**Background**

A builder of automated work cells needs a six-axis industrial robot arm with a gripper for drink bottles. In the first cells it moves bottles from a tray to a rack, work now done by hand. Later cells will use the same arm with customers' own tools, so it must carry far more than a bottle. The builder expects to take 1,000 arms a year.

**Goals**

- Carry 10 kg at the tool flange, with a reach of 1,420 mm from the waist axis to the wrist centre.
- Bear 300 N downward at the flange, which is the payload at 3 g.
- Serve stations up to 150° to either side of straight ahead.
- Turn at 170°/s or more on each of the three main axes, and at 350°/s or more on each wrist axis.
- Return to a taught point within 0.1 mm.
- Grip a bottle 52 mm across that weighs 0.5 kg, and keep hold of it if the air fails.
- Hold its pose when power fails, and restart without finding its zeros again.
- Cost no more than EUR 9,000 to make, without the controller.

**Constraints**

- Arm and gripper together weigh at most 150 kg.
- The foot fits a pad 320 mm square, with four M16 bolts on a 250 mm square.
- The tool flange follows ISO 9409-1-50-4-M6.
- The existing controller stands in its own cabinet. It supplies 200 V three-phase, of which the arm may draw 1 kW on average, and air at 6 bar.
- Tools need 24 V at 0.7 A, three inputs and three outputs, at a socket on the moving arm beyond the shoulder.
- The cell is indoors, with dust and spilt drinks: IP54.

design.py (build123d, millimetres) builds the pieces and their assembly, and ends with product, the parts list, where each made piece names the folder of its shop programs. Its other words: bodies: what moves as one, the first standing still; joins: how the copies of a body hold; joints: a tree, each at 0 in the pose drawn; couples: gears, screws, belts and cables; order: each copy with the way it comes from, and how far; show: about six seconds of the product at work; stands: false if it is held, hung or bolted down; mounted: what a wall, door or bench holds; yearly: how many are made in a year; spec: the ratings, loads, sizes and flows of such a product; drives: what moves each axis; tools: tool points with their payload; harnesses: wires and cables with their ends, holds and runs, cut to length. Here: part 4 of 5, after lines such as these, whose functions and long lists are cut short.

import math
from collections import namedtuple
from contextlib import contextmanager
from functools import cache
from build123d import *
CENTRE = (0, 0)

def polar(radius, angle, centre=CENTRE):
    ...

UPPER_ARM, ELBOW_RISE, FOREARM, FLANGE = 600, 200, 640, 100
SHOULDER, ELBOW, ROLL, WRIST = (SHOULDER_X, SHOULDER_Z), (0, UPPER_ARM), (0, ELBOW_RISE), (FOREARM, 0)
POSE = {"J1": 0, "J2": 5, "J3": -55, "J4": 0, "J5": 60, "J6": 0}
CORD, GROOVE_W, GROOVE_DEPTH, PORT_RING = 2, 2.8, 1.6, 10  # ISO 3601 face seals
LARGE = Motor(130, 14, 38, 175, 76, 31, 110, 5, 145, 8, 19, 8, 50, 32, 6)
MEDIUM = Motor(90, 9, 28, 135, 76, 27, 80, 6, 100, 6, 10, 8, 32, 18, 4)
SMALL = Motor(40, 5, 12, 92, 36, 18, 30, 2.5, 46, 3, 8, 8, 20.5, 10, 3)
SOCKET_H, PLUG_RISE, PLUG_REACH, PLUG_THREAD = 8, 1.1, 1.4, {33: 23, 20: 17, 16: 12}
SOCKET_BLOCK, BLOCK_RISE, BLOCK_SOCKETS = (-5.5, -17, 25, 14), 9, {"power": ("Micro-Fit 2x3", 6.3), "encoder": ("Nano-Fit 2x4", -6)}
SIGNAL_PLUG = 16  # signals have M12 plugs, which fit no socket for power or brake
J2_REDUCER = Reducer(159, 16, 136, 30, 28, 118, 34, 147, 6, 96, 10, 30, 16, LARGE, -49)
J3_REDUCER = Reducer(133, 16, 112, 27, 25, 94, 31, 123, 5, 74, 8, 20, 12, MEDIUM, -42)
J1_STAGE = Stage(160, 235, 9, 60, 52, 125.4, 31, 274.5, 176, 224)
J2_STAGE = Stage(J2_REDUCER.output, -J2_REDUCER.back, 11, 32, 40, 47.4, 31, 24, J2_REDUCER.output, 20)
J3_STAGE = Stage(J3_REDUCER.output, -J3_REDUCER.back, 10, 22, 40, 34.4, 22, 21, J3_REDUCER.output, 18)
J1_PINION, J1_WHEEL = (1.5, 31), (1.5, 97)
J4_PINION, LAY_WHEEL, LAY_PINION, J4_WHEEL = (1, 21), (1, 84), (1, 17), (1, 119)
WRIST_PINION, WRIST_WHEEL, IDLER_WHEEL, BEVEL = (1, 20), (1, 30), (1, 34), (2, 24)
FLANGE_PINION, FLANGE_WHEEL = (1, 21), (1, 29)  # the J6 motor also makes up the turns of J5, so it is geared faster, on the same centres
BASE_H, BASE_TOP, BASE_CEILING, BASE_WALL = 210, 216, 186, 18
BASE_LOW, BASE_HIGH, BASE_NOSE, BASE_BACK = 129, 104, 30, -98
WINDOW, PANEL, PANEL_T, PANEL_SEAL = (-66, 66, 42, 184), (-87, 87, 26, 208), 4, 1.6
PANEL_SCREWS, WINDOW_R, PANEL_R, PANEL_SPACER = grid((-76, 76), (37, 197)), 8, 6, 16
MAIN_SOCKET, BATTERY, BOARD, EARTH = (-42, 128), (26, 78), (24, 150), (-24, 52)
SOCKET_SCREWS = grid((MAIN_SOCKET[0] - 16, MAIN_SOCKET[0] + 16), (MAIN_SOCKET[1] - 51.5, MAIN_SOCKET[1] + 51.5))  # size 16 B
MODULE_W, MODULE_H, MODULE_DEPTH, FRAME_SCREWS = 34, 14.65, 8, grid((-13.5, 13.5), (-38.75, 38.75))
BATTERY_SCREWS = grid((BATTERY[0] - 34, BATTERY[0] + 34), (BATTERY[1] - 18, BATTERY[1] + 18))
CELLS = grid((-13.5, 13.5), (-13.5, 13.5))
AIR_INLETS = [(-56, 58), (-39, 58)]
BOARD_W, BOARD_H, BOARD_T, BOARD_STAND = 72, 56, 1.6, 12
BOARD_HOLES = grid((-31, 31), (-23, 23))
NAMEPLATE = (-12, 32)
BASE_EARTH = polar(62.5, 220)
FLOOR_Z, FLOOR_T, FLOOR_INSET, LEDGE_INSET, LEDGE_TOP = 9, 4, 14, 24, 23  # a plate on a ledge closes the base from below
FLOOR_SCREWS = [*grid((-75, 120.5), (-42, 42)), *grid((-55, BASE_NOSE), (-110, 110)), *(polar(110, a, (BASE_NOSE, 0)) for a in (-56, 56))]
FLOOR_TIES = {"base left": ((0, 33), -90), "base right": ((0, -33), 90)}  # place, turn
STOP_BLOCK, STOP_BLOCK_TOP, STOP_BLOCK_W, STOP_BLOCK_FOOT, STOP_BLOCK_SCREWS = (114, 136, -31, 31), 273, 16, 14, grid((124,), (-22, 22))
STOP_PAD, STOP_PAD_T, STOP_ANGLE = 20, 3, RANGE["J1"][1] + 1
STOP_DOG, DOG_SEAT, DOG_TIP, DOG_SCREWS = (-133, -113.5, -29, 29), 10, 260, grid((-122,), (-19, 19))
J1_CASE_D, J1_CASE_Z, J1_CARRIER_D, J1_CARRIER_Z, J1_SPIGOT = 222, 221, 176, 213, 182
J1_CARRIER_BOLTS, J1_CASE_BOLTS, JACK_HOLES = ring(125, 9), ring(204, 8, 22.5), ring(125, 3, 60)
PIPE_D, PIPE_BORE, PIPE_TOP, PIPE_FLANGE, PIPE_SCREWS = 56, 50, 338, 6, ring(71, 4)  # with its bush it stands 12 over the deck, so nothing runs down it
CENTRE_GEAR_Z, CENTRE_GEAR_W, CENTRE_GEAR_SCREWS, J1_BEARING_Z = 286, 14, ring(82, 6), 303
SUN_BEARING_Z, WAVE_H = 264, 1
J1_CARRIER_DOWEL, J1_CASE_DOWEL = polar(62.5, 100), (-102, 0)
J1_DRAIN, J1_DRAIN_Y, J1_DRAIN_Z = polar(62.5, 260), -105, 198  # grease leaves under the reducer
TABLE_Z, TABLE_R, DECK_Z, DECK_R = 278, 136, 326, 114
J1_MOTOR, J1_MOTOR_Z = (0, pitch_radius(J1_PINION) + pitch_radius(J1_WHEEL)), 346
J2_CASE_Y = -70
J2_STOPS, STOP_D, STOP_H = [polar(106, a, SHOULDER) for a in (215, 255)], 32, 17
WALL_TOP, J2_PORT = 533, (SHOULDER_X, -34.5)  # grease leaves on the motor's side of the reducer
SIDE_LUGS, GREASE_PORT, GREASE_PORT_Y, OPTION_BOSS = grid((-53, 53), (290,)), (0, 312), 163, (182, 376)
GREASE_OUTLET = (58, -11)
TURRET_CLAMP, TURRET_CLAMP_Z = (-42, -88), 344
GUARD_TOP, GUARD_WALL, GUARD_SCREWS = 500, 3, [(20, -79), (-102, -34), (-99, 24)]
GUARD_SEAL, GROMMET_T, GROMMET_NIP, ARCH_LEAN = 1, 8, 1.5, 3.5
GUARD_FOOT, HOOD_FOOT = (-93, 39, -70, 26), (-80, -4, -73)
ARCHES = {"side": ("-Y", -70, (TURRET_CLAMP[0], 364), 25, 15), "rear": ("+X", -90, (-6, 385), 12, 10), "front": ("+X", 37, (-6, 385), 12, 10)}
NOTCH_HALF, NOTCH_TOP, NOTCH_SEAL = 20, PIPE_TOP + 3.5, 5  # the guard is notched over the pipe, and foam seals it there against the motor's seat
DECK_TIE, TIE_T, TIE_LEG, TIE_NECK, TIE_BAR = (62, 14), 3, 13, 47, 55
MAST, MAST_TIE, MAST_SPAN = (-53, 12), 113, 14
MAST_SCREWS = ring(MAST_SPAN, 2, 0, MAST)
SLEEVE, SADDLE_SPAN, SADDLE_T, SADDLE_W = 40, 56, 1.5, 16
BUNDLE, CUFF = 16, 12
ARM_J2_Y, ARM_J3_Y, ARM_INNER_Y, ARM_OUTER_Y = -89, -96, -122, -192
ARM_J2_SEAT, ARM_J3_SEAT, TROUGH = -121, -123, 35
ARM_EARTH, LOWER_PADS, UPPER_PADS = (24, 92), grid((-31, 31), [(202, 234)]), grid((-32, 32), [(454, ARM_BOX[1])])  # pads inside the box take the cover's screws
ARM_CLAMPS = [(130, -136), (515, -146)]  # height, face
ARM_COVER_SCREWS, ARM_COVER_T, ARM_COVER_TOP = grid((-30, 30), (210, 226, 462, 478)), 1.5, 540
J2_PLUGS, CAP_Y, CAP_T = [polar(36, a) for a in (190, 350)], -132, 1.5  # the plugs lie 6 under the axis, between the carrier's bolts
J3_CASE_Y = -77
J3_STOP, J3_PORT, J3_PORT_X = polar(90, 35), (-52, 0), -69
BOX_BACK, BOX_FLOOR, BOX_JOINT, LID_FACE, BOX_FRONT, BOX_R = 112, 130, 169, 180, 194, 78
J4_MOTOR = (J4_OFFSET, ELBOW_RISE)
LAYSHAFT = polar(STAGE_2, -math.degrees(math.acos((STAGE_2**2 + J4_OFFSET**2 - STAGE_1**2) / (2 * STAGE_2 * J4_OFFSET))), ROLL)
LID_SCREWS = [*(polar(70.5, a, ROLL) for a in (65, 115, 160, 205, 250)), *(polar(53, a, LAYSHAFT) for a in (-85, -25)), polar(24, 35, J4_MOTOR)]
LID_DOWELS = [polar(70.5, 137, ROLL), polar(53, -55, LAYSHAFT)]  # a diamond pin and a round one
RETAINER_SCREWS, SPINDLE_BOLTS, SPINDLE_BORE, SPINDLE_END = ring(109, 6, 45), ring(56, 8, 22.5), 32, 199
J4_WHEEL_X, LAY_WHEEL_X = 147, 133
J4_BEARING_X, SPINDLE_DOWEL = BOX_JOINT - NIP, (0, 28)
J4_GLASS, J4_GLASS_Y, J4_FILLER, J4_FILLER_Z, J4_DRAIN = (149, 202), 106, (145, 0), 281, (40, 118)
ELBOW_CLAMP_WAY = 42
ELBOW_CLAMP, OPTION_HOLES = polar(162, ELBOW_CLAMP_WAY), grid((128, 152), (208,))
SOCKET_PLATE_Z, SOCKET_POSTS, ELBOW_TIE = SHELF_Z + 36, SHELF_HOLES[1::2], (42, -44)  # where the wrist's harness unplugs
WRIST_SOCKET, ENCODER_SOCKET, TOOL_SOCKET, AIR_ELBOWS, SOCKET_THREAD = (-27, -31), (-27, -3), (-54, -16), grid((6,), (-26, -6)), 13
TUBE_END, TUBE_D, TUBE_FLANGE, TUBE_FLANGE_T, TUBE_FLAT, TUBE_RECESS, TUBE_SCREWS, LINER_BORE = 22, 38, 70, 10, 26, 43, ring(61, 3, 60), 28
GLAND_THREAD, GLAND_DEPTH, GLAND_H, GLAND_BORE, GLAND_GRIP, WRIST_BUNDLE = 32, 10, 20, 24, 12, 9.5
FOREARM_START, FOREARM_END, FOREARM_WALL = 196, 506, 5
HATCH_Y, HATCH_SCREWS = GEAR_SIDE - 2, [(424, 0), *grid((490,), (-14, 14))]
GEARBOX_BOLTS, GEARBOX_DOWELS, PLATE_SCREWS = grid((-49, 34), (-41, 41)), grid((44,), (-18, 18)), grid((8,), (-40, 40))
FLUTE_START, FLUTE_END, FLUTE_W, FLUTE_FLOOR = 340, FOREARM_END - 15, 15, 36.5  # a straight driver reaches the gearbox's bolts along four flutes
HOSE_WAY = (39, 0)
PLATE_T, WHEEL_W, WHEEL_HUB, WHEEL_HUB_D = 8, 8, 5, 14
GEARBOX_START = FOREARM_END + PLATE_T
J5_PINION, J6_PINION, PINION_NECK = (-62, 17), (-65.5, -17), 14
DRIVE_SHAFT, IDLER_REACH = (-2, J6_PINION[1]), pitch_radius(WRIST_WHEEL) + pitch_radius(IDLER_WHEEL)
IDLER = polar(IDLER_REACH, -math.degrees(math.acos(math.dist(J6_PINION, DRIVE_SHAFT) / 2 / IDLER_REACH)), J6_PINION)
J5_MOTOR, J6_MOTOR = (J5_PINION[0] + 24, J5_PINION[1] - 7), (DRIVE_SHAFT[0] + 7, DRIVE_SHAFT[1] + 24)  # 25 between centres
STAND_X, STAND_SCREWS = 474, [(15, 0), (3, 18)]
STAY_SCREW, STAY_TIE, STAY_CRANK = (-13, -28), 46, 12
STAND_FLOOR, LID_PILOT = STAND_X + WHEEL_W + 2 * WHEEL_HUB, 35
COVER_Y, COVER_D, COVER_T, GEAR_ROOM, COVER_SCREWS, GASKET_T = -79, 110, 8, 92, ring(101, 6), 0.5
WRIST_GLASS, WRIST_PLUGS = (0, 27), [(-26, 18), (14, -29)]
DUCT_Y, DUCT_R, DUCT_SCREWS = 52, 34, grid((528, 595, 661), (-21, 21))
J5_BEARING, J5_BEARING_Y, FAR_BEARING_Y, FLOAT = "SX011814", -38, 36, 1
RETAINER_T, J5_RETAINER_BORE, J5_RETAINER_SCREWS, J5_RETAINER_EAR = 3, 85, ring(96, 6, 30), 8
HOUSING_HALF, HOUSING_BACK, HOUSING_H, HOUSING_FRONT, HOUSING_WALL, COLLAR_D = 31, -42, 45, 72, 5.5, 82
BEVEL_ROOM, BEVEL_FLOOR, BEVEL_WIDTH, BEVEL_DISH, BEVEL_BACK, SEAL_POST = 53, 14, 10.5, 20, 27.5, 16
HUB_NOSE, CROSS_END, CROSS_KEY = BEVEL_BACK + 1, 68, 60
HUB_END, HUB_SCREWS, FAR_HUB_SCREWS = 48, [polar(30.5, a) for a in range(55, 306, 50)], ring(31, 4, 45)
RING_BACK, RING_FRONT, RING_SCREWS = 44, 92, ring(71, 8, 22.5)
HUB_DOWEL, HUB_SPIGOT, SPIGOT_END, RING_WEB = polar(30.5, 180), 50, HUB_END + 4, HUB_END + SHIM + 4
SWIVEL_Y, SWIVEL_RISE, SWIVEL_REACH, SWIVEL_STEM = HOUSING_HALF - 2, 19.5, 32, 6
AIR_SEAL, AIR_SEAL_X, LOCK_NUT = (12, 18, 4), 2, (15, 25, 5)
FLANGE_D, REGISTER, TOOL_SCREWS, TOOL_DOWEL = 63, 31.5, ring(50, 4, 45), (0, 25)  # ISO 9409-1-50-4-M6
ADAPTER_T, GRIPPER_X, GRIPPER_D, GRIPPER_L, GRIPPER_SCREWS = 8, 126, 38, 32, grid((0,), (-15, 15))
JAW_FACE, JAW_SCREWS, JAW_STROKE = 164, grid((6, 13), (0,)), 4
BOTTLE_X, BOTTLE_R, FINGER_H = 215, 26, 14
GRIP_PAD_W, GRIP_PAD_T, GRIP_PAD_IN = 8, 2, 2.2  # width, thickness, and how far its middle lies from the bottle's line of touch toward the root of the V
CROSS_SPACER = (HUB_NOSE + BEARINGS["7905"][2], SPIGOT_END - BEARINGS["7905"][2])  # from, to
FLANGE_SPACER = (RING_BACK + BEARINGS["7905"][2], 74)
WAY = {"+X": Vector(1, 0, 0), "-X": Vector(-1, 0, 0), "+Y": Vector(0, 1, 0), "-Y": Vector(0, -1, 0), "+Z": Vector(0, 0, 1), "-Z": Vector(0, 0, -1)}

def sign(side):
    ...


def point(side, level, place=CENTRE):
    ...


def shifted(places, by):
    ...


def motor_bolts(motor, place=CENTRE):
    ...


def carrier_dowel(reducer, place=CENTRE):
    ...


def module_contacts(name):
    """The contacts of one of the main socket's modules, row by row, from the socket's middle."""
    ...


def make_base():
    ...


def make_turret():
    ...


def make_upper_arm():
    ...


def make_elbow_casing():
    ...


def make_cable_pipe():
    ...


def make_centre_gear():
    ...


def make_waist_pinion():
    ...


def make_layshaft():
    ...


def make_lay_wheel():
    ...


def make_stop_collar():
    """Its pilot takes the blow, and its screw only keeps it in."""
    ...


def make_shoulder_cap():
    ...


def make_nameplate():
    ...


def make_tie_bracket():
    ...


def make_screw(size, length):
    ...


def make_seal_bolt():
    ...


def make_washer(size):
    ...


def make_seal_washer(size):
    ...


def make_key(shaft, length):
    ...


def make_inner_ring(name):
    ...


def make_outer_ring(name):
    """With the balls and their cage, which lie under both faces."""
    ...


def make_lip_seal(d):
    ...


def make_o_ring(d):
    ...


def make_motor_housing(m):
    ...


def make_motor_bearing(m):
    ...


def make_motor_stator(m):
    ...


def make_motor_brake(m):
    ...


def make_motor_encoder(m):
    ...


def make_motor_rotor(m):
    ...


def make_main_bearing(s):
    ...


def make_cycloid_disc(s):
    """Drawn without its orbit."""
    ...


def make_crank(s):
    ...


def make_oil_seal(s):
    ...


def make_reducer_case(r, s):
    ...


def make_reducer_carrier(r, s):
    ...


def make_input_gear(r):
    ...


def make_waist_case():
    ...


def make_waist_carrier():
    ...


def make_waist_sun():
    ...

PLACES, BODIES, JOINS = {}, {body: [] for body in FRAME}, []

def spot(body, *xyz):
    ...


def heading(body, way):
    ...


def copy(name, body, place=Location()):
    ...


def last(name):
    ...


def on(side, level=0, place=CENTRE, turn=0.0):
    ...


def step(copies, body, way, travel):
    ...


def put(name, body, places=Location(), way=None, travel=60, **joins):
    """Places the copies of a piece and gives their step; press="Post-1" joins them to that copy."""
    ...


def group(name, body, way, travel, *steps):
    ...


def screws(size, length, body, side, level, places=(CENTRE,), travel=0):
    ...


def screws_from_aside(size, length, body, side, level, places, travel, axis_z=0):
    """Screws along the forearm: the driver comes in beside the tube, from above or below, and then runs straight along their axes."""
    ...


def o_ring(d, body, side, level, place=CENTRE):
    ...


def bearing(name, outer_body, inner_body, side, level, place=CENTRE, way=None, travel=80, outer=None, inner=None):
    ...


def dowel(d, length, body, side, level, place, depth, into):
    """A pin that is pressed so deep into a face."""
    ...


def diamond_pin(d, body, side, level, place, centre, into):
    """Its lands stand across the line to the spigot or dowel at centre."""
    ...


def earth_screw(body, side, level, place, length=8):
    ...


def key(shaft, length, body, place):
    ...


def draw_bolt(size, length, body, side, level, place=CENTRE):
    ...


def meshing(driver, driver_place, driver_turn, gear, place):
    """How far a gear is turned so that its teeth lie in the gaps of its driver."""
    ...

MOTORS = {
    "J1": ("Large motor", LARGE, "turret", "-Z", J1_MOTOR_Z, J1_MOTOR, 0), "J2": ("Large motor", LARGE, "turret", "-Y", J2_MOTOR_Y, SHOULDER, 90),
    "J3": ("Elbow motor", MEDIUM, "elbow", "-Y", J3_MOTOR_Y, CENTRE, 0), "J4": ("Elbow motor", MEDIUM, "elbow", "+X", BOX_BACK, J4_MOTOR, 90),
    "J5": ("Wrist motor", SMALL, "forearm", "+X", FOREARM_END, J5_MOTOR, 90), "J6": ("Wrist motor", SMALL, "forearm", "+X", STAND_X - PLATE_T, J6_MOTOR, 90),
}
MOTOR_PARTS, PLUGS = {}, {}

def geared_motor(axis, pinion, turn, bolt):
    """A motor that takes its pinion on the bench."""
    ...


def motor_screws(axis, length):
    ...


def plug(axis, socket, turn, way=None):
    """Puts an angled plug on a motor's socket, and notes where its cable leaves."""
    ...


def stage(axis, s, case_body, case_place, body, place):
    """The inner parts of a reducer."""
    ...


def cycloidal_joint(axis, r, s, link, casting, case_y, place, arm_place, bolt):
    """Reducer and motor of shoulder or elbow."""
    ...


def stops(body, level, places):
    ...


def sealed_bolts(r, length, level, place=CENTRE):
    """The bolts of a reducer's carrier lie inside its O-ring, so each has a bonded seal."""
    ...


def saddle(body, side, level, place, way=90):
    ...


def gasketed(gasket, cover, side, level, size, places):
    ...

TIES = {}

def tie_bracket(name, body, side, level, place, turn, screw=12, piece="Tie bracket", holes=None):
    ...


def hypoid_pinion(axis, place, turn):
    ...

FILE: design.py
def shaft_wheel(wheel, side, level, turn):
    """A keyed wheel on one end of the drive shaft."""
    body = "J6 drive shaft"
    return (key(8, SMALL.key_length, body, on("+X", level + sign(side) * 6.5, DRIVE_SHAFT, turn)) + put(wheel, body, on(side, level, DRIVE_SHAFT, turn), side, 30)
            + draw_bolt(3, 8, body, side, level + sign(side) * (WHEEL_HUB + WHEEL_W), DRIVE_SHAFT))


J1_TURN = meshing(J1_WHEEL, CENTRE, 0, J1_PINION, J1_MOTOR)
LAY_TURN = meshing(J4_WHEEL, ROLL, POSE["J4"], LAY_PINION, LAYSHAFT)
J4_TURN = meshing(LAY_WHEEL, LAYSHAFT, LAY_TURN, J4_PINION, J4_MOTOR)
J5_TURN = meshing(WRIST_WHEEL, J5_PINION, 0, WRIST_PINION, J5_MOTOR)
IDLER_TURN = meshing(WRIST_WHEEL, J6_PINION, 0, IDLER_WHEEL, IDLER)
SHAFT_TURN = meshing(IDLER_WHEEL, IDLER, IDLER_TURN, WRIST_WHEEL, DRIVE_SHAFT)
J6_TURN = meshing(FLANGE_WHEEL, DRIVE_SHAFT, SHAFT_TURN, FLANGE_PINION, J6_MOTOR)
PANEL_X = BASE_BACK - PANEL_T

BASE_LEAN = math.degrees(math.atan2(BASE_LOW - BASE_HIGH, BASE_H))
NAMEPLATE_PLACE = Pos(NAMEPLATE[0], BASE_LOW, 0) * Rot(BASE_LEAN, 0, 0) * on("+Y", 0, (0, NAMEPLATE[1]))

WAIST = put("Base", "base") + put("Nameplate", "base", NAMEPLATE_PLACE, "+Y", glue="Base-1") + sum([
    o_ring(160, "base", "+Z", J1_CARRIER_Z), o_ring(PORT_RING, "base", "+Z", J1_CARRIER_Z, J1_DRAIN), put("Drain plug", "base", on("-Y", J1_DRAIN_Y, (J1_DRAIN[0], J1_DRAIN_Z)), "-Y"),
    diamond_pin(8, "base", "+Z", J1_CARRIER_Z, J1_CARRIER_DOWEL, CENTRE, "Base-1"), earth_screw("base", "-Z", BASE_CEILING + 2, BASE_EARTH),
    put("Stop block", "base", on("+X", STOP_BLOCK[0]), "+Z"), screws(10, 30, "base", "+Z", BASE_TOP + STOP_BLOCK_FOOT, STOP_BLOCK_SCREWS),
    *(put("Stop pad", "base", on(side, sign(side) * STOP_BLOCK_W / 2, (sum(STOP_BLOCK[:2]) / 2, STOP_BLOCK_TOP - 1 - STOP_PAD / 2)), side, 20, glue="Stop block-1") for side in ("-Y", "+Y")),
], []) + group(
    "waist", "base", "+Z", 100,
    put("Turret", "turret"),
    put("Lip seal 56", "turret", on("-Z", J1_BEARING_Z + 19), "-Z", press="Turret-1"),
    put("Wave spring", "turret", on("+Z", J1_BEARING_Z + 10), "-Z"),
    diamond_pin(8, "turret", "-Z", TABLE_Z, J1_CASE_DOWEL, CENTRE, "Turret-1"),
    put("Stop dog", "turret", way="-Z"), screws(8, 20, "turret", "-Z", TABLE_Z + DOG_SEAT / 2, DOG_SCREWS),
    group("J1 reducer", "turret", "-Z", 80,
          step([copy("J1 reducer case", "turret"), copy("J1 reducer carrier", "base"), *stage("J1", J1_STAGE, "turret", Location(), "base", Location())], "base", None, 0),
          # The centre gear takes the sun and its upper bearing on the bench, with its rim on the anvil; both outer rings slide into their seats
          group("centre gear", "J1 centre gear", "+Z", 60, put("Centre gear", "J1 centre gear"),
                step([copy("J1 reducer sun", "J1 centre gear"), copy("J1 sun bearing outer", "base", on("+Z", SUN_BEARING_Z)),
                      copy("J1 sun bearing inner", "J1 centre gear", on("+Z", SUN_BEARING_Z))], "J1 centre gear", "-Z", 40),
                screws(5, 16, "J1 centre gear", "+Z", CENTRE_GEAR_Z + 8, CENTRE_GEAR_SCREWS),
                bearing("6813", "turret", "J1 centre gear", "+Z", J1_BEARING_Z, inner="Centre gear-1")),
          o_ring(J1_SPIGOT, "turret", "+Z", TABLE_Z)),
    screws(10, 40, "turret", "-Z", TABLE_Z - 22, J1_CASE_BOLTS),
    o_ring(PIPE_D, "base", "-Z", J1_CARRIER_Z), put("Cable pipe", "base", way="-Z", travel=130),
    screws(5, 16, "base", "-Z", J1_CARRIER_Z - PIPE_FLANGE, PIPE_SCREWS),
    *(put("Pipe bush", "base", on(side, level), side, press="Cable pipe-1") for side, level in (("-Z", J1_CARRIER_Z - PIPE_FLANGE), ("+Z", PIPE_TOP))),
) + screws(10, 40, "base", "-Z", BASE_CEILING + 2, J1_CARRIER_BOLTS) + o_ring(LARGE.spigot, "turret", "+Z", J1_MOTOR_Z, J1_MOTOR) + geared_motor("J1", "Waist pinion", J1_TURN, 16) + motor_screws("J1", 30)

FLOOR_TOP = FLOOR_Z - GASKET_T
FLOOR = put("Floor gasket", "base", on("+Z", FLOOR_TOP), "-Z") + group(
    "floor", "base", "-Z", 90, put("Floor plate", "base", on("+Z", FLOOR_TOP - FLOOR_T)), *(tie_bracket(name, "base", "+Z", FLOOR_TOP, place, turn, 8) for name, (place, turn) in FLOOR_TIES.items()),
) + screws(4, 12, "base", "-Z", FLOOR_TOP - FLOOR_T, FLOOR_SCREWS)

SHOULDER_JOINT = sum([
    put("Seal bolt", "turret", on("+Z", DECK_Z, GREASE_OUTLET), "+Z"),
    tie_bracket("deck", "turret", "+Z", DECK_Z + 2, DECK_TIE, -90), tie_bracket("mast", "turret", "+Z", DECK_Z + 2, MAST, -90, 12, "Harness mast", MAST_SCREWS),
    put("Guard gasket", "turret", on("+Z", DECK_Z + 2), "+Z", 160, glue="Turret-1"), put("Notch gasket", "turret", on("-Y", GUARD_FOOT[3] + 0.7 * NOTCH_SEAL), "+Z", 30, glue="Turret-1"),
    *(put("Arm grommet" if name == "side" else "Motor grommet", "turret", on(side, level - sign(side) * GROMMET_T / 2, place), "+Z", glue="Guard gasket-1") for name, (side, level, place, *_) in ARCHES.items()),
    cycloidal_joint("J2", J2_REDUCER, J2_STAGE, "turret", "Turret-1", J2_CASE_Y, SHOULDER, CENTRE, 45),
    stops("turret", J2_CASE_Y, J2_STOPS),
    group("upper arm", "turret", "-Y", 80, put("Upper arm", "upper arm"),
          *(diamond_pin(r.screw - 2, "upper arm", "+Y", case - r.face, carrier_dowel(r, place), place, "Upper arm-1") for r, case, place in ((J2_REDUCER, J2_CASE_Y, CENTRE), (J3_REDUCER, J3_CASE_Y, ELBOW))),
          o_ring(J2_REDUCER.output - 8, "upper arm", "+Y", J2_CASE_Y - J2_REDUCER.face), o_ring(J3_REDUCER.output - 8, "upper arm", "+Y", J3_CASE_Y - J3_REDUCER.face, ELBOW)),
    sealed_bolts(J2_REDUCER, 35, ARM_J2_SEAT),
    put("Shoulder cap", "upper arm", on("-Y", CAP_Y), "-Y"), put("Seal bolt", "upper arm", [on("-Y", CAP_Y - CAP_T, place) for place in J2_PLUGS], "-Y"),
    put("Seal bolt", "turret", on("+Y", GREASE_PORT_Y, GREASE_PORT), "+Y"), put("Seal bolt", "turret", on("+Z", WALL_TOP - 2, J2_PORT), "+Z"),
], [])

ELBOW_JOINT = group(
    "elbow", "elbow", "+Y", 80,
    put("Elbow casing", "elbow"),
    put("Lip seal 40", "elbow", on("+X", BOX_BACK + 3, ROLL), "+X", press="Elbow casing-1"),
    bearing("6808", "elbow", "forearm", "+X", BOX_FLOOR - 8, ROLL, outer="Elbow casing-1"),
    group("layshaft", "elbow", "+X", 70, put("Layshaft", "J4 layshaft", on("+X", 0, LAYSHAFT, LAY_TURN)),
          key(12, 8, "J4 layshaft", on("+X", LAY_WHEEL_X + 4.5, LAYSHAFT, LAY_TURN)),
          put("Lay wheel", "J4 layshaft", on("+X", LAY_WHEEL_X, LAYSHAFT, LAY_TURN), "-X", press="Layshaft-1"),
          bearing("6900", "elbow", "J4 layshaft", "-X", BOX_FLOOR, LAYSHAFT, outer="Elbow casing-1", inner="Layshaft-1")),
    cycloidal_joint("J3", J3_REDUCER, J3_STAGE, "elbow", "Elbow casing-1", J3_CASE_Y, CENTRE, ELBOW, 50),
    o_ring(MEDIUM.spigot, "elbow", "-X", BOX_BACK, J4_MOTOR), geared_motor("J4", "Roll pinion", J4_TURN, 12), motor_screws("J4", 20),
    stops("elbow", J3_CASE_Y, [J3_STOP]),
    put("Sight glass", "elbow", on("+Y", J4_GLASS_Y, J4_GLASS), "+Y"), put("Seal bolt", "elbow", on("+Z", J4_FILLER_Z, J4_FILLER), "+Z"),
    put("Seal bolt", "elbow", on("-X", J3_PORT_X, J3_PORT), "-X"),
) + sealed_bolts(J3_REDUCER, 30, ARM_J3_SEAT, ELBOW) + put("Elbow cap", "upper arm", on("-Y", CAP_Y, ELBOW), "-Y") + put("Seal bolt", "upper arm", on("-Y", CAP_Y - CAP_T, ELBOW), "-Y")

ROLL_JOINT = dowel(5, 14, "elbow", "+X", BOX_JOINT, LID_DOWELS[1], 7.5, "Elbow casing-1") + diamond_pin(5, "elbow", "+X", BOX_JOINT, *LID_DOWELS, "Elbow casing-1") + group(
    "forearm", "elbow", "+X", 90,
    put("Gearbox lid", "elbow"),
    put("Lip seal 80", "elbow", on("-X", BOX_FRONT - 2, ROLL), "-X", press="Gearbox lid-1"),
    bearing("6900", "elbow", "J4 layshaft", "-X", BOX_JOINT + 6, LAYSHAFT, outer="Gearbox lid-1"),
    bearing("7013", "elbow", "forearm", "-X", J4_BEARING_X + 13, ROLL),
    put("Bearing retainer", "elbow", on("+X", J4_BEARING_X - RETAINER_T, ROLL), "-X"), screws(4, 10, "elbow", "-X", J4_BEARING_X - RETAINER_T, shifted(RETAINER_SCREWS, ROLL)),
    put("Roll spindle", "forearm", on("+X"), "+X", 100), put("Roll wheel", "forearm", on("+X"), "-X", 70), put("Spindle liner", "forearm", on("+X"), "-X", 130, press="Roll spindle-1"),
    dowel(5, 14, "forearm", "+X", SPINDLE_END, SPINDLE_DOWEL, 7.5, "Roll spindle-1"),
    group("forearm tube", "forearm", "+X", 60, put("Forearm", "forearm"), *(o_ring(d, "forearm", "-X", SPINDLE_END) for d in (40, 68))),
    screws(6, 60, "forearm", "-X", J4_WHEEL_X + 7, SPINDLE_BOLTS),
) + screws_from_aside(5, 20, "elbow", "+X", LID_FACE - 1, LID_SCREWS, 40, ELBOW_RISE) + put("Seal bolt", "elbow", on("+X", LID_FACE - 1, J4_DRAIN), "+X")

WRIST_HEAD = group(
    "wrist head", "forearm", "+X", 130,
    put("Wrist housing", "wrist"),
    put("Air seal", "wrist", on("+X", AIR_SEAL_X), "+X", 80, press="Wrist housing-1"),
    put("Lip seal 12", "wrist", on("+X", BEVEL_FLOOR - 5), "+X", 80, press="Wrist housing-1"),
    o_ring(56, "wrist", "+X", HOUSING_FRONT), o_ring(68, "wrist", "-Y", -HOUSING_HALF),
    group("flange", "wrist", "+X", 80, put("Bearing ring", "wrist", on("+X")),
          bearing("7906", "wrist", "flange", "+X", FLANGE_SPACER[1], outer="Bearing ring-1", inner="Tool flange-1"),
          put("Lip seal 40", "wrist", on("-X", 91), "+X", press="Bearing ring-1"),
          group("tool flange", "flange", "+X", 100, put("Tool flange", "flange", on("+X")), dowel(6, 12, "flange", "+X", FLANGE, TOOL_DOWEL, 6, "Tool flange-1")),
          put("Flange spacer", "flange", on("+X", FLANGE_SPACER[0]), "-X", 80),
          bearing("7905", "wrist", "flange", "-X", FLANGE_SPACER[0], outer="Bearing ring-1", inner="Tool flange-1"),
          put("Gear shim", "flange", on("-X", RING_BACK), "-X"), key(20, 16, "flange", on("+X", 34)),
          put("Bevel wheel", "flange", on("+X"), "-X"), put("Lock nut", "flange", on("-X", BEVEL_DISH), "-X")),
    screws(4, 20, "wrist", "+X", HOUSING_FRONT + 12, RING_SCREWS),
)
BEVEL_TURN = 180 / BEVEL[1]
WRIST_HUB = group(
    "wrist hub", "wrist", "-Y", 90,
    put("Wrist hub", "wrist", on("-Y")),
    bearing(J5_BEARING, "forearm", "wrist", "-Y", J5_BEARING_Y, WRIST, inner="Wrist hub-1"),
    group("cross shaft", "wrist", "+Y", 60, put("Bevel shaft", "J6 cross shaft", on("-Y", turn=BEVEL_TURN)), put("Bevel shim", "J6 cross shaft", on("+Y", -HUB_NOSE), "-Y"),
          bearing("7905", "wrist", "J6 cross shaft", "+Y", -CROSS_SPACER[0], way="-Y", outer="Wrist hub-1", inner="Bevel shaft-1"),
          put("Cross spacer", "J6 cross shaft", on("-Y", -CROSS_SPACER[0]), "-Y")),
    bearing("7905", "wrist", "J6 cross shaft", "-Y", -CROSS_SPACER[1], outer="Wrist hub-1", inner="Bevel shaft-1"),
    put("Gear shim", "J6 cross shaft", on("-Y", -SPIGOT_END), "-Y"), key(20, 14, "J6 cross shaft", on("-Y", -CROSS_KEY, turn=BEVEL_TURN)),
) + sum([
    put("Wrist retainer", "forearm", on("-Y", -HUB_END, WRIST), "-Y"), screws(3, 8, "forearm", "-Y", -HUB_END - RETAINER_T, shifted(J5_RETAINER_SCREWS, WRIST), 50),
    put("Ring shim", "wrist", on("-Y", -HUB_END), "-Y"), put("J5 hypoid ring", "wrist", on("-Y"), "-Y"),
    dowel(4, 30, "wrist", "-Y", -HOUSING_HALF, HUB_DOWEL, 8, "Wrist housing-1"), screws(4, 30, "wrist", "-Y", -RING_WEB, HUB_SCREWS),
    put("J6 hypoid ring", "J6 cross shaft", on("-Y", turn=BEVEL_TURN), "-Y"), draw_bolt(6, 16, "J6 cross shaft", "-Y", -CROSS_END),
], [])

J6_BOLTS = motor_bolts(SMALL, J6_MOTOR)
WRIST_DRIVE = group(
    "wrist drive", "forearm", "-X", 60,
    put("Motor plate", "forearm"),
    put("Idler pin", "forearm", on("+X", GEARBOX_START, IDLER), "+X", press="Motor plate-1"), draw_bolt(3, 8, "forearm", "-X", FOREARM_END, IDLER),
    group("idler", "forearm", "+X", 30, put("Idler", "J6 idler", on("+X", GEARBOX_START + WHEEL_HUB, IDLER, IDLER_TURN)),
          bearing("698", "J6 idler", "forearm", "+X", GEARBOX_START + WHEEL_HUB + 2, IDLER, outer="Idler-1", inner="Idler pin-1")),
    draw_bolt(3, 8, "forearm", "+X", GEARBOX_START + WHEEL_HUB + WHEEL_W, IDLER),
    geared_motor("J5", "Wrist pinion", J5_TURN, 8), motor_screws("J5", 12),
    put("Motor stand", "forearm", way="-X", travel=130), screws(4, 12, "forearm", "+X", GEARBOX_START - 4.5, STAND_SCREWS),
    bearing("698", "forearm", "J6 drive shaft", "-X", STAND_FLOOR + 6, DRIVE_SHAFT, outer="Motor stand-1", inner="Drive shaft-1"),
    put("Drive shaft", "J6 drive shaft", on("+X", 0, DRIVE_SHAFT, SHAFT_TURN), "+X", 80),
    bearing("698", "forearm", "J6 drive shaft", "+X", GEARBOX_START - 6, DRIVE_SHAFT, outer="Motor plate-1", inner="Drive shaft-1"),
    shaft_wheel("Wrist wheel", "+X", GEARBOX_START, SHAFT_TURN), shaft_wheel("Flange wheel", "-X", STAND_FLOOR, SHAFT_TURN),
    put("Stand lid", "forearm", way="-X", travel=80), geared_motor("J6", "Flange pinion", J6_TURN, 8),
    screws(3, 20, "forearm", "-X", STAND_X - PLATE_T - SMALL.flange, J6_BOLTS[:2] + J6_BOLTS[3:]), screws(3, 12, "forearm", "-X", STAND_X - PLATE_T - SMALL.flange, J6_BOLTS[2:3]),
    tie_bracket("wrist", "forearm", "-X", STAND_X - PLATE_T, STAY_SCREW, 90, 10, "Cable stay"),
)

COVER_FACE = COVER_Y - GASKET_T
WRIST_UNIT = group(
    "wrist unit", "forearm", "+X", 200,
    put("Wrist gearbox", "forearm"),
    put("Lip seal 75", "forearm", on("-Y", J5_BEARING_Y + 5, WRIST), "-Y", press="Wrist gearbox-1"),
    WRIST_HEAD, WRIST_HUB,
    group("hose hub", "wrist", "+Y", 40, put("Hose hub", "wrist", on("+Y")), bearing("6808", "forearm", "wrist", "+Y", FAR_BEARING_Y, WRIST, way="-Y", inner="Hose hub-1")),
    screws(3, 16, "wrist", "+Y", FAR_BEARING_Y + 3, FAR_HUB_SCREWS),
    step([copy("Swivel stem", "wrist", on("+Y", SWIVEL_Y)), copy("Swivel elbow", "forearm", on("+Y", SWIVEL_Y, WRIST))], "wrist", "+Y", 40),
    hypoid_pinion("J5", J5_PINION, 0), hypoid_pinion("J6", J6_PINION, 0),
    put("Dowel 5x20", "forearm", [on("+X", FOREARM_END - 6, place) for place in GEARBOX_DOWELS], "-X", press="Wrist gearbox-1"),
    WRIST_DRIVE, screws(4, 12, "forearm", "-X", FOREARM_END + 4.5, PLATE_SCREWS),
    put("Wrist gasket", "forearm", on("-Y", COVER_Y, WRIST), "-Y"), put("Wrist cover", "forearm", on("-Y", COVER_FACE, WRIST), "-Y"),
    screws(4, 12, "forearm", "-Y", COVER_FACE - 3.5, shifted(COVER_SCREWS, WRIST)),
    put("Sight glass", "forearm", on("-Y", COVER_FACE - COVER_T, shifted([WRIST_GLASS], WRIST)[0]), "-Y"),
    put("Seal bolt", "forearm", [on("-Y", COVER_FACE - COVER_T + 1, place) for place in shifted(WRIST_PLUGS, WRIST)], "-Y"),
) + screws_from_aside(5, 40, "forearm", "-X", FLUTE_END, GEARBOX_BOLTS, 240)

GRIP_PADS = [Pos(BOTTLE_X, 0, 0) * Rot(0, 0, -20 * way) * on("-Y", BOTTLE_R + GRIP_PAD_T, (-way * GRIP_PAD_IN, 0)) for way in (-1, 1)]
GRIPPER = sum([
    o_ring(PORT_RING, "flange", "+X", FLANGE - 5 + GROOVE_DEPTH),
    put("Gripper adapter", "flange", on("+X"), "+X"), screws(6, 12, "flange", "+X", FLANGE + ADAPTER_T - 3, TOOL_SCREWS), o_ring(PORT_RING, "flange", "+X", GRIPPER_X - 2),
    group("gripper", "flange", "+X", 40, step([copy("Gripper body", "flange", on("+X", GRIPPER_X)), *(copy("Gripper jaw", jaw, on("+X", GRIPPER_X)) for jaw in ("left jaw", "right jaw"))], "flange", None, 0)),
    screws(3, 30, "flange", "+X", GRIPPER_X + GRIPPER_L - 8, GRIPPER_SCREWS),
    *(put("Finger", jaw, way="+X") + screws(3, 10, jaw, "+X", JAW_FACE + 5, JAW_SCREWS) + put("Finger pad", jaw, GRIP_PADS, "-Y", 15, glue=last("Finger"))
      for jaw in ("left jaw", "right jaw")),
], [])

DRESS = sum([
    plug("J1", "power", 90), plug("J1", "brake", 0), plug("J1", "encoder", 0),
    plug("J2", "brake", 0, [(0, 0, -7), (0, 60, 0), (180, 0, 0)]), plug("J2", "power", 90), plug("J2", "encoder", 0),
    put("Socket post", "elbow", [on("+Z", 0, place) for place in SOCKET_POSTS], "+Z", 30),
    group("socket plate", "elbow", [(0, 0, 10), (-120, 0, 0)], 0, put("Socket plate", "elbow", on("+Z", SOCKET_PLATE_Z)),
          *(put(name, "elbow", [on("-Z", SOCKET_PLATE_Z, place) for place in places], "-Z") + put(f"Thin nut M{size}", "elbow", [on("+Z", SOCKET_PLATE_Z + TIE_T, place) for place in places], "+Z")
            for name, size, places in (("Air elbow", 10, AIR_ELBOWS), ("Wrist socket", 17, [WRIST_SOCKET]), ("Encoder socket", 12, [ENCODER_SOCKET]), ("Tool socket", 12, [TOOL_SOCKET])))),
    screws(8, 50, "elbow", "+Z", SOCKET_PLATE_Z + TIE_T, SOCKET_POSTS),
    plug("J3", "power", 0), plug("J3", "encoder", 0), plug("J4", "power", 45), plug("J4", "encoder", 45),
    put("Tube gasket", "elbow", on("+X", BOX_BACK - GASKET_T, ROLL), "-X", 200), put("Harness tube", "elbow", on("+X", 0, ROLL), "-X", 200),
    screws(4, 20, "elbow", "-X", BOX_BACK - GASKET_T - TUBE_FLANGE_T, shifted(TUBE_SCREWS, ROLL), 170),
    step([copy(name, "elbow", on("-X", TUBE_END, ROLL)) for name in ("Cable gland", "Gland insert")], "elbow", "-X", 100),
    earth_screw("upper arm", "-Y", ARM_J2_SEAT, ARM_EARTH),
    saddle("turret", "+Z", TURRET_CLAMP_Z, TURRET_CLAMP), *(saddle("upper arm", "-Y", y, (0, z)) for z, y in ARM_CLAMPS), saddle("elbow", "-Y", J3_CASE_Y, ELBOW_CLAMP, ELBOW_CLAMP_WAY),
    put("Guard spacer", "turret", [on("+Z", DECK_Z + 2, place) for place in GUARD_SCREWS], "+Z"),
    put("Cable guard", "turret", Pos(0, 0, GUARD_SEAL), "+Z", 220), screws(5, 12, "turret", "+Z", DECK_Z + 2 + GUARD_SEAL + GUARD_WALL, GUARD_SCREWS),
    put("Arm cover", "upper arm", on("-Y", ARM_OUTER_Y, (0, ARM_COVER_TOP), -90), "-Y"), screws(5, 10, "upper arm", "-Y", ARM_OUTER_Y - ARM_COVER_T, ARM_COVER_SCREWS),
    gasketed("Hatch gasket", "Forearm hatch", "-Y", HATCH_Y, 4, HATCH_SCREWS), gasketed("Duct gasket", "Duct cover", "+Y", DUCT_Y, 3, DUCT_SCREWS),
], [])

PANEL_UNIT = put("Panel gasket", "base", on("+X", BASE_BACK), "-X") + put("Panel spacer", "base", [on("+X", BASE_BACK, place) for place in PANEL_SCREWS], "-X") + group(
    "connector plate", "base", "-X", 80,
    put("Connector plate", "base", on("+X", PANEL_X)),
    put("Main socket", "base", on("-X", PANEL_X, MAIN_SOCKET), "-X"), screws(4, 10, "base", "-X", PANEL_X - 5, SOCKET_SCREWS),
    put("Contact module", "base", on("-X", PANEL_X, MAIN_SOCKET), "-X"), screws(3, 10, "base", "-X", PANEL_X - 24, shifted(FRAME_SCREWS, MAIN_SOCKET)),
    put("Battery case", "base", on("-X", PANEL_X, BATTERY), "-X"), screws(4, 8, "base", "-X", PANEL_X - 4, BATTERY_SCREWS),
    put("Air inlet", "base", [on("-X", PANEL_X, place) for place in AIR_INLETS], "-X"), put("Thin nut M10", "base", [on("+X", BASE_BACK, place) for place in AIR_INLETS], "+X"),
    put("Standoff", "base", [on("+X", BASE_BACK, place) for place in shifted(BOARD_HOLES, BOARD)], "+X"), screws(3, 8, "base", "-X", PANEL_X, shifted(BOARD_HOLES, BOARD)),
    put("Junction board", "base", on("+X", BASE_BACK + BOARD_STAND, BOARD), "+X"), screws(3, 8, "base", "+X", BASE_BACK + BOARD_STAND + BOARD_T, shifted(BOARD_HOLES, BOARD)),
    earth_screw("base", "+X", BASE_BACK, EARTH, 6),
) + screws(8, 16, "base", "-X", PANEL_X, PANEL_SCREWS) + put("Cell", "base", [on("-X", PANEL_X + 41, place) for place in shifted(CELLS, BATTERY)], "-X") + put(
    "Battery cap", "base", on("-X", PANEL_X, BATTERY), "-X") + screws(4, 12, "base", "-X", PANEL_X - 15, [BATTERY])

# ---------------------------------------------------------------- wiring
# The controller stands in a cabinet of its own and feeds the main socket:
#   200 V three-phase from its six-axis servo amplifier: J1 and J2 11 A, J3 and J4 4 A, J5 and J6 1.6 A, each by three wires and an earth, and each cut off at overload
#   90 V DC from its fused brake outputs, 0.4 A at most, by two wires a motor: J1 and J2 have brake plugs, the others two pins of the power plug
#   5 V, 0.9 A for the six encoders, fused and shared on the junction board, and one data pair each to its axis card
#   6 V from the four cells in the base, through the junction board, keeps the encoders counting while it is off
#   24 V, 0.7 A from its fused tool supply, three inputs and three outputs, by one cable to the tool socket on the elbow
#   air at 6 bar by two hoses: one from its 3/2 valve opens the gripper, which a spring shuts; the other ends at a free outlet on the elbow
# Its stop buttons and fence switch drop the amplifier's contactors and the brake supply, and the springs shut all six brakes.
# Turret, elbow and forearm are earthed through their motors' bare flanges; connector plate, base and upper arm each by a wire to a screw of their own.
# The encoders' screens (FG) have a pin in every plug. The junction board joins them, earths them and hands them on to the screen of the controller's cable.
CONTROLLER_PINS = [*(f"{line}{axis}" for axis in (6, 5, 4, 3, 2, 1) for line in ("RQ", "XRQ")), "0V", "0V", "+5V_IN", "+5V_IN", "FG"]
TOOL_PINS = ["+24V", "0V_TOOL", "RI1", "RI2", "RI3", "RO1", "RO2", "RO3"]
MODULE_BACK = PANEL_X + MODULE_DEPTH

# The main socket's contacts: all phases and the two large earths in the power module, the other earths and the brakes in the next
POWER, BRAKE, SIGNAL = sorted(module_contacts("power")), sorted(module_contacts("brake")), module_contacts("signal")
AXIS_CONTACTS = {1: POWER[:4] + BRAKE[:2], 2: POWER[4:8] + BRAKE[2:4], **{3 + k: POWER[8 + 3 * k:][:3] + BRAKE[4 + 3 * k:][:3] for k in range(4)}}


def encoder_pins(axis):
    return ["+5V", "0V", f"RQ{axis}", f"XRQ{axis}", "VB", "0V", "FG"]


def terminal(piece, by, body, xyz, out, **more):
    return {"on": piece, "by": by, "at": spot(body, *xyz), "out": heading(body, out), **more}


def contacts(places):
    """Crimp contacts of the main socket."""
    places = shifted(places, MAIN_SOCKET)
    middle = (sum(values) / len(places) for values in zip(*places))
    return terminal("Contact module-1", "ferrule", "base", (MODULE_BACK, *middle), "+X", pins={str(k): [MODULE_BACK, *place] for k, place in enumerate(places, 1)})


def frame_earth(way):
    """The earth terminal at one end of the modules' frame."""
    return terminal("Contact module-1", "ferrule", "base", (PANEL_X, MAIN_SOCKET[0], MAIN_SOCKET[1] + way * 33), "+X")


def header(ref):
    return {"board": "Junction board-1", "ref": ref, "keyed": "label and length"}


def hold(body, xyz, along, **by):
    return {"at": spot(body, *xyz), "along": heading(body, along), **by}


def tied(name, off, along, aside=0, height=TIE_NECK):
    """A tie on the neck or the crossbar of a bracket; off: from its leg to the middle of the bundle."""
    bracket, body, place = TIES[name]
    return hold(body, (place * Pos(TIE_LEG + off, aside, height)).position, along, tie=bracket)


def saddled(name, number, body, xyz, toward):
    """A saddle's bush grips the bundle, and the loop's sleeve begins beside it."""
    return {name: hold(body, xyz, tuple(toward), by=f"Saddle bush-{number}"), f"{name} cuff": hold(body, Vector(xyz) + toward * CUFF, tuple(toward))}


def grommet(name, piece, along):
    side, level, place, *_ = ARCHES[name]
    return hold("turret", point(side, level, place), along, by=piece)


def loop(start, length, *via):
    """A loop in the grey sleeve, from one saddle to the next."""
    *points, end = via
    return [covered("braid", start, CUFF, f"{start} cuff"), covered(f"grey sleeve {SLEEVE - 1}", f"{start} cuff", length, *points, f"{end} cuff"), covered("braid", f"{end} cuff", CUFF, end)]


def led(body, *points):
    return [spot(body, *xyz) for xyz in points]


def base_ends(axis):
    return {f"contacts {axis}": contacts(AXIS_CONTACTS[axis]), f"header {axis}": header(f"J{axis}")}


def motor_ends(axis):
    _, m, link, _, level, (y, z), _ = MOTORS[f"J{axis}"]
    return {name: end for name, end in PLUGS.items() if name.startswith(f"J{axis}")} or {
        f"J{axis} {socket}": terminal(MOTOR_PARTS[f"J{axis}"]["housing"], by, link, (level + SOCKET_BLOCK[1], y + across, z - m.square / 2 - BLOCK_RISE), "-X", row=heading(link, "+Y"), after="@J6 motor")
        for socket, (by, across) in BLOCK_SOCKETS.items()}


def socket_back(socket, by, size, place):
    """The arm's harness ends in the backs of the bulkhead sockets, under their plate."""
    return terminal("Socket plate-1", by, "elbow", (place[0] + size * PLUG_REACH, place[1], SOCKET_PLATE_Z - size * PLUG_RISE), "+X", drawn=socket)


def socket_mouth(socket, by, place):
    """The wrist's harness is plugged in from above."""
    return terminal(socket, by, "elbow", (*place, SOCKET_PLATE_Z + SOCKET_THREAD), "+Z")


def pin(end, axis, number):
    """J5 and J6 share the plugs at the elbow."""
    return str(number + (7 if end.endswith("encoder") else 6) * (axis == 6 and end.startswith("wrist")))


def motor_wires(axis, mm2, amps, start=None, end=None):
    """Loose fine-stranded wires, which bear the twist in the joints."""
    start, power = start or f"contacts {axis}", end or f"J{axis} power"
    brake = f"J{axis} brake" if f"J{axis} brake" in PLUGS else power
    lines = [*((f"{phase}{axis}", power, mm2, colour, amps) for phase, colour in zip("UVW", ("brown", "black", "grey"))), ("PE", power, mm2, "green-yellow", 0),
             *((f"BK{axis}{pole}", brake, min(mm2, 0.5), colour, 0.4) for pole, colour in zip("+-", ("red", "blue")))]
    return [[net, f"{start}.{pin(start, axis, k)}", f"{to}.{pin(to, axis, k)}", f"{size} mm2 flex {colour}", load] for k, (net, to, size, colour, load) in enumerate(lines, 1)]


def encoder_cable(axis, start=None, end=None):
    """Three twisted pairs in thin ETFE, a served screen with its drain wire, and a PUR jacket."""
    start, end = start or f"header {axis}", end or f"J{axis} encoder"
    cores = zip(encoder_pins(axis), ("red", "black", "white", "brown", "orange", "blue", "screen"), (0.15, 0.15, 0.02, 0.02, 0.01, 0.01, 0))
    return {"kind": "6x0.14 screened robot cable", "d": 4, "from": start, "to": end,
            "cores": [[net, pin(start, axis, k), pin(end, axis, k), colour, load] for k, (net, colour, load) in enumerate(cores, 1)]}


def tool_cable():
    cores = zip(TOOL_PINS, ("brown", "blue", "white", "green", "yellow", "grey", "pink", "red"))
    return {"kind": "8x0.14 robot cable", "d": 4.4, "from": "tool contacts", "to": "tool", "cores": [[net, str(k), str(k), colour, 0.7 if "V" in net else 0.2] for k, (net, colour) in enumerate(cores, 1)]}


def hose(start, end):
    return {"kind": "PU hose 3x2", "d": 3, "from": start, "to": end}


def covered(cover, *via):
    return {"via": list(via), "cover": cover}


def base_runs(axis, power, encoder):
    """Each hangs in a loop under its tie, long enough to draw the connector plate off and unplug its board."""
    start, end = BOARD[0] + 20 * (1 - (axis - 1) // 2), 13 if axis < 3 else -10
    return [covered("braid", f"contacts {axis}", power, *led("base", (-52 if axis < 3 else -42, -36, 90), (-28, end - 14, 26)), "base"),
            [f"header {axis}", encoder, *led("base", (-48, start, 122), (-46, start, 50), (-24, (start + end) / 2, 20)), "base"]]


HARNESSES = [
    {"name": "Panel", "after": "Earth washer-3",
     "ends": {"board": header("J7"), "socket": contacts(SIGNAL[len(TOOL_PINS):])},
     "runs": [{"via": ["board", 80, "socket"], "cover": "twisted"}],
     "wires": [[net, f"board.{k}", f"socket.{k}", "AWG24 " + {"0": "black", "+": "red", "R": "white", "X": "brown", "F": "grey"}[net[0]], 0.45 if "V" in net else 0.02] for k, net in enumerate(CONTROLLER_PINS, 1)]},
    {"name": "Battery", "after": "Earth washer-3",
     "ends": {"board": header("J8"), "holder": terminal("Battery case-1", "lead", "base", (PANEL_X + 44, BATTERY[0] + 17, BATTERY[1] + 22), "+X")},
     "runs": [["board", 65, "holder"]],
     "wires": [["BAT", "board.1", "holder.1", "AWG26 red", 0.01], ["0V", "board.2", "holder.2", "AWG26 black", 0.01]]},
    {"name": "Earth", "after": "Earth washer-3",
     "ends": {"socket": frame_earth(-1), "board": header("J9"),
              "screw": terminal("Earth washer-3", "ring M4", "base", (BASE_BACK + 1, *EARTH), "+Z", row=[1, 0, 0])},
     "runs": [["socket", 58, "screw"], ["board", 90, "screw"]],
     "wires": [["PE", "socket.1", "screw.1", "2.5 mm2 flex green-yellow"], ["FG>PE", "board.1", "screw.1", "AWG24 green-yellow"]]},
    {"name": "Waist", "after": "Saddle clamp-4", "ends": base_ends(1) | motor_ends(1), "wires": motor_wires(1, 2.5, 11), "cables": [encoder_cable(1)],
     "holds": {"base": tied("base left", 7, "+Z", -7), "mast": tied("mast", -8.5, "+Z", -MAST[0], MAST_TIE), "deck": grommet("rear", "Motor grommet-1", "-X")},
     "runs": [*base_runs(1, 200, 235), covered("braid", "base", 390, "mast"), covered("sleeve", "mast", 196, *led("turret", (-26, 4, 484), (-56, -9, 445), (-64, -8, 398)), "deck"),
              covered("sleeve", "deck", 180, *led("turret", (-135, 45, 385)), "J1 power"), covered("sleeve", "deck", 120, *led("turret", (-122, 22, 372)), "J1 brake"),
              ["deck", 225, *led("turret", (-112, 0, 420), (-90, 22, 515)), "J1 encoder"]]},
    {"name": "Shoulder", "after": "Saddle clamp-4", "ends": base_ends(2) | motor_ends(2), "wires": motor_wires(2, 2.5, 11), "cables": [encoder_cable(2)],
     "holds": {"base": tied("base left", 7, "+Z", 7), "mast": tied("mast", 7, "+Z", 9 - MAST[0], MAST_TIE + 6), "deck": tied("deck", 7, "+X", 8, TIE_BAR)},
     "runs": [*base_runs(2, 205, 230), covered("braid", "base", 396, "mast"), covered("sleeve", "mast", 230, *led("turret", (2, -32, 476), (-6, -55, 440), (8, -22, 390), (37, -6, 385)), "deck"),
              covered("sleeve", "deck", 145, *led("turret", (110, 15, 345), (135, 40, 340)), "J2 power"), covered("sleeve", "deck", 66, "J2 brake"),
              ["deck", 220, *led("turret", (100, 40, 375), (90, 140, 380)), "J2 encoder"]]},
    {"name": "Arm", "after": "Saddle clamp-4",
     "ends": base_ends(3) | base_ends(4) | base_ends(5) | base_ends(6) | motor_ends(3) | motor_ends(4)
     | {f"inlet {k}": terminal(f"Air inlet-{k}", "fitting", "base", (PANEL_X + 14, *place), "+X") for k, place in enumerate(AIR_INLETS, 1)}
     | {f"air {k}": terminal(f"Air elbow-{k}", "fitting", "elbow", (x + 14, y, SOCKET_PLATE_Z - 7), "+X") for k, (x, y) in enumerate(AIR_ELBOWS, 1)}
     | {"wrist power": socket_back("Wrist socket-1", "M17 12", 20, WRIST_SOCKET), "wrist encoder": socket_back("Encoder socket-1", "M12 17", SIGNAL_PLUG, ENCODER_SOCKET),
        "tool": socket_back("Tool socket-1", "M12 8", SIGNAL_PLUG, TOOL_SOCKET), "tool contacts": contacts(SIGNAL[:len(TOOL_PINS)]), "frame earth": frame_earth(1),
        "base earth": terminal("Earth washer-1", "ring M4", "base", (*BASE_EARTH, BASE_CEILING + 1), "+Y", row=[0, 0, -1]),
        "arm earth": terminal("Earth washer-2", "ring M4", "upper arm", point("Y", ARM_J2_SEAT - 1, ARM_EARTH), "-X", row=heading("upper arm", "-Y"))},
     "wires": motor_wires(3, 0.75, 4) + motor_wires(4, 0.75, 4) + motor_wires(5, 0.34, 1.6, end="wrist power") + motor_wires(6, 0.34, 1.6, end="wrist power")
     + [["PE", "frame earth.1", "base earth.1", "2.5 mm2 flex green-yellow"], ["PE", "base earth.1", "arm earth.1", "0.75 mm2 flex green-yellow"]],
     "cables": [encoder_cable(3), encoder_cable(4), *(encoder_cable(axis, end="wrist encoder") for axis in (5, 6)), tool_cable(), *(hose(f"inlet {k}", f"air {k}") for k in (1, 2))],
     "holds": {"base": tied("base right", 10, "+Z"), "mast": tied("mast", 10, "+Z", -6 - MAST[0], MAST_TIE + 3),
               **saddled("turret", 1, "turret", (*TURRET_CLAMP, TURRET_CLAMP_Z + SLEEVE / 2), WAY["-Y"]),
               **saddled("arm low", 2, "upper arm", (0, ARM_CLAMPS[0][1] - SLEEVE / 2, ARM_CLAMPS[0][0]), WAY["-Z"]),
               **saddled("arm high", 3, "upper arm", (0, ARM_CLAMPS[1][1] - SLEEVE / 2, ARM_CLAMPS[1][0]), WAY["+Z"]),
               **saddled("elbow", 4, "elbow", point("Y", J3_CASE_Y - SLEEVE / 2, ELBOW_CLAMP), point("Y", 0, polar(1, ELBOW_CLAMP_WAY))),
               "motors": hold("elbow", (*ELBOW_TIE, SOCKET_PLATE_Z - 9), "+Y", tie="Socket plate-1")},
     "runs": [*base_runs(3, 172, 235), *base_runs(4, 180, 215), *base_runs(5, 170, 200), *base_runs(6, 168, 195), ["inlet 1", 150, "base"], ["inlet 2", 145, "base"],
              ["tool contacts", 215, *led("base", (-50, -24, 120), (-44, -12, 55), (-22, -10, 30)), "base"], ["frame earth", 205, *led("base", (-45, -48, 100)), "base"],
              ["base earth", 195, *led("base", (-35, -20, 90)), "base"], ["arm low", 75, "arm earth"],
              covered("braid", "base", 393, "mast"), covered("sleeve", "mast", 225, *led("turret", (-26, -24, 476), (-48, -34, 430), (-44, -45, 372), (-42, -70, 364)), "turret"),
              *loop("turret", 506, *led("turret", (-28, -145, 348), (40, -180, 312), (118, -180, 355), (148, -170, 470)), "arm low"),
              covered("braid", "arm low", 388, "arm high"),
              *loop("arm high", 416, *led("upper arm", (15, -195, 595)), *led("elbow", (55, -220, 95), (120, -205, 155), (145, -140, 155)), "elbow"),
              covered("sleeve", "elbow", 118, *led("elbow", (75, -92, 98)), "motors"),
              covered("sleeve", "motors", 235, *led("elbow", (38, 35, 98), (-40, 72, 80)), "J3 power"), ["motors", 260, *led("elbow", (42, 50, 98), (-35, 105, 80)), "J3 encoder"],
              covered("sleeve", "motors", 108, "J4 power"), ["motors", 135, *led("elbow", (42, 5, 120), (20, 32, 137)), "J4 encoder"],
              covered("sleeve", "motors", 55, "wrist power"), ["motors", 74, "wrist encoder"], ["motors", 95, *led("elbow", (20, -17, 96), (-15, -16, 98)), "tool"],
              ["motors", 33, "air 1"], ["motors", 52, "air 2"]]},
    # It is plugged and tied to the wrist unit on the bench, and its straight plugs pass the roll spindle one by one as that unit goes in or out.
    {"name": "Wrist", "after": "Saddle clamp-4",
     "ends": motor_ends(5) | motor_ends(6)
     | {"wrist power": socket_mouth("Wrist socket-1", "M17 12", WRIST_SOCKET), "wrist encoder": socket_mouth("Encoder socket-1", "M12 17", ENCODER_SOCKET),
        "air": terminal("Air elbow-1", "fitting", "elbow", (*AIR_ELBOWS[0], SOCKET_PLATE_Z + 14), "+Z"),
        "swivel": terminal("Swivel elbow-1", "fitting", "forearm", (FOREARM - SWIVEL_REACH, SWIVEL_Y + SWIVEL_RISE, 0), "-X")},
     "wires": motor_wires(5, 0.34, 1.6, "wrist power") + motor_wires(6, 0.34, 1.6, "wrist power"),
     "cables": [*(encoder_cable(axis, "wrist encoder") for axis in (5, 6)), hose("air", "swivel")],
     "holds": {"gland": hold("elbow", (TUBE_END - GLAND_H + GLAND_GRIP / 2, *ROLL), "+X", by="Gland insert-1"), "stay": tied("wrist", -8, "+X", STAY_CRANK, STAY_TIE) | {"after": "Cable stay-1"}},
     "runs": [covered("sleeve", "wrist power", 60, "gland"), ["wrist encoder", 54, "gland"], ["air", 95, *led("elbow", (-12, -16, 175)), "gland"],
              covered("braid", "gland", 423, *led("forearm", (110, 0, 0), (222, 0, -6), (335, -1, -22)), "stay"),
              covered("braid", "stay", 75, "J5 power"), ["stay", 85, "J5 encoder"], ["stay", 26, "J6 power"], ["stay", 22.1, "J6 encoder"],
              ["stay", 220, *led("forearm", (450, 24, -24), (490, *HOSE_WAY), (520, 40, 0), (545, 48.5, 0)), "swivel"]]},
]


def copies(name, piece):
    return [place * piece for place in PLACES[name]]


if __name__ == "__main__":
    assembly = Compound(children=[
        PLACES["Base"][0] * make_base(),  # Base-1
        PLACES["Nameplate"][0] * make_nameplate(),  # Nameplate-1
        PLACES["O-ring 160"][0] * make_o_ring(160),  # O-ring 160-1
        PLACES["Turret"][0] * make_turret(),  # Turret-1
        PLACES["Lip seal 56"][0] * make_lip_seal(56),  # Lip seal 56-1
        PLACES["Bearing 6813 outer"][0] * make_outer_ring("6813"),  # Bearing 6813 outer-1
        PLACES["Bearing 6813 inner"][0] * make_inner_ring("6813"),  # Bearing 6813 inner-1
        PLACES["J1 reducer case"][0] * make_waist_case(),  # J1 reducer case-1
        PLACES["J1 reducer carrier"][0] * make_waist_carrier(),  # J1 reducer carrier-1
        PLACES["J1 reducer sun"][0] * make_waist_sun(),  # J1 reducer sun-1
        PLACES["J1 oil seal"][0] * make_oil_seal(J1_STAGE),  # J1 oil seal-1
        *copies("J1 crank", make_crank(J1_STAGE)),  # J1 crank
        *copies("J1 main bearing", make_main_bearing(J1_STAGE)),  # J1 main bearing
        *copies("J1 cycloid disc", make_cycloid_disc(J1_STAGE)),  # J1 cycloid disc
        PLACES["Centre gear"][0] * make_centre_gear(),  # Centre gear-1
        *copies("Screw M5x16", make_screw(5, 16)),  # Screw M5x16
        PLACES["O-ring 182"][0] * make_o_ring(182),  # O-ring 182-1
        *copies("Screw M10x40", make_screw(10, 40)),  # Screw M10x40
        *copies("O-ring 56", make_o_ring(56)),  # O-ring 56
        PLACES["Cable pipe"][0] * make_cable_pipe(),  # Cable pipe-1
        *copies("Tie bracket", make_tie_bracket()),  # Tie bracket
        *copies("O-ring 110", make_o_ring(110)),  # O-ring 110
        *copies("Large motor housing", make_motor_housing(LARGE)),  # Large motor housing
        *copies("Large motor stator", make_motor_stator(LARGE)),  # Large motor stator
        *copies("Large motor brake", make_motor_brake(LARGE)),  # Large motor brake
        *copies("Large motor encoder", make_motor_encoder(LARGE)),  # Large motor encoder
        *copies("Large motor rotor", make_motor_rotor(LARGE)),  # Large motor rotor
        *copies("Large motor bearing", make_motor_bearing(LARGE)),  # Large motor bearing
        *copies("Key 6x32", make_key(19, 32)),  # Key 6x32
        PLACES["Waist pinion"][0] * make_waist_pinion(),  # Waist pinion-1
        *copies("Washer M6", make_washer(6)),  # Washer M6
        *copies("Screw M6x16", make_screw(6, 16)),  # Screw M6x16
        *copies("Screw M8x30", make_screw(8, 30)),  # Screw M8x30
        *copies("Seal bolt", make_seal_bolt()),  # Seal bolt
        *copies("Screw M5x12", make_screw(5, 12)),  # Screw M5x12
        PLACES["J2 reducer case"][0] * make_reducer_case(J2_REDUCER, J2_STAGE),  # J2 reducer case-1
        PLACES["J2 reducer carrier"][0] * make_reducer_carrier(J2_REDUCER, J2_STAGE),  # J2 reducer carrier-1
        PLACES["J2 input gear"][0] * make_input_gear(J2_REDUCER),  # J2 input gear-1
        PLACES["J2 oil seal"][0] * make_oil_seal(J2_STAGE),  # J2 oil seal-1
        *copies("J2 crank", make_crank(J2_STAGE)),  # J2 crank
        *copies("J2 main bearing", make_main_bearing(J2_STAGE)),  # J2 main bearing
        *copies("J2 cycloid disc", make_cycloid_disc(J2_STAGE)),  # J2 cycloid disc
        PLACES["O-ring 132"][0] * make_o_ring(132),  # O-ring 132-1
        *copies("Screw M6x25", make_screw(6, 25)),  # Screw M6x25
        PLACES["Screw M6x45"][0] * make_screw(6, 45),  # Screw M6x45-1
        *copies("Stop collar", make_stop_collar()),  # Stop collar
        PLACES["Upper arm"][0] * make_upper_arm(),  # Upper arm-1
        PLACES["O-ring 86"][0] * make_o_ring(86),  # O-ring 86-1
        *copies("Seal washer M10", make_seal_washer(10)),  # Seal washer M10
        *copies("Screw M10x35", make_screw(10, 35)),  # Screw M10x35
        PLACES["Shoulder cap"][0] * make_shoulder_cap(),  # Shoulder cap-1
        PLACES["Elbow casing"][0] * make_elbow_casing(),  # Elbow casing-1
        *copies("Lip seal 40", make_lip_seal(40)),  # Lip seal 40
        *copies("Bearing 6808 outer", make_outer_ring("6808")),  # Bearing 6808 outer
        *copies("Bearing 6808 inner", make_inner_ring("6808")),  # Bearing 6808 inner
        PLACES["Layshaft"][0] * make_layshaft(),  # Layshaft-1
        PLACES["Key 4x8"][0] * make_key(12, 8),  # Key 4x8-1
        PLACES["Lay wheel"][0] * make_lay_wheel(),  # Lay wheel-1
        *copies("Bearing 6900 outer", make_outer_ring("6900")),  # Bearing 6900 outer
        *copies("Bearing 6900 inner", make_inner_ring("6900")),  # Bearing 6900 inner
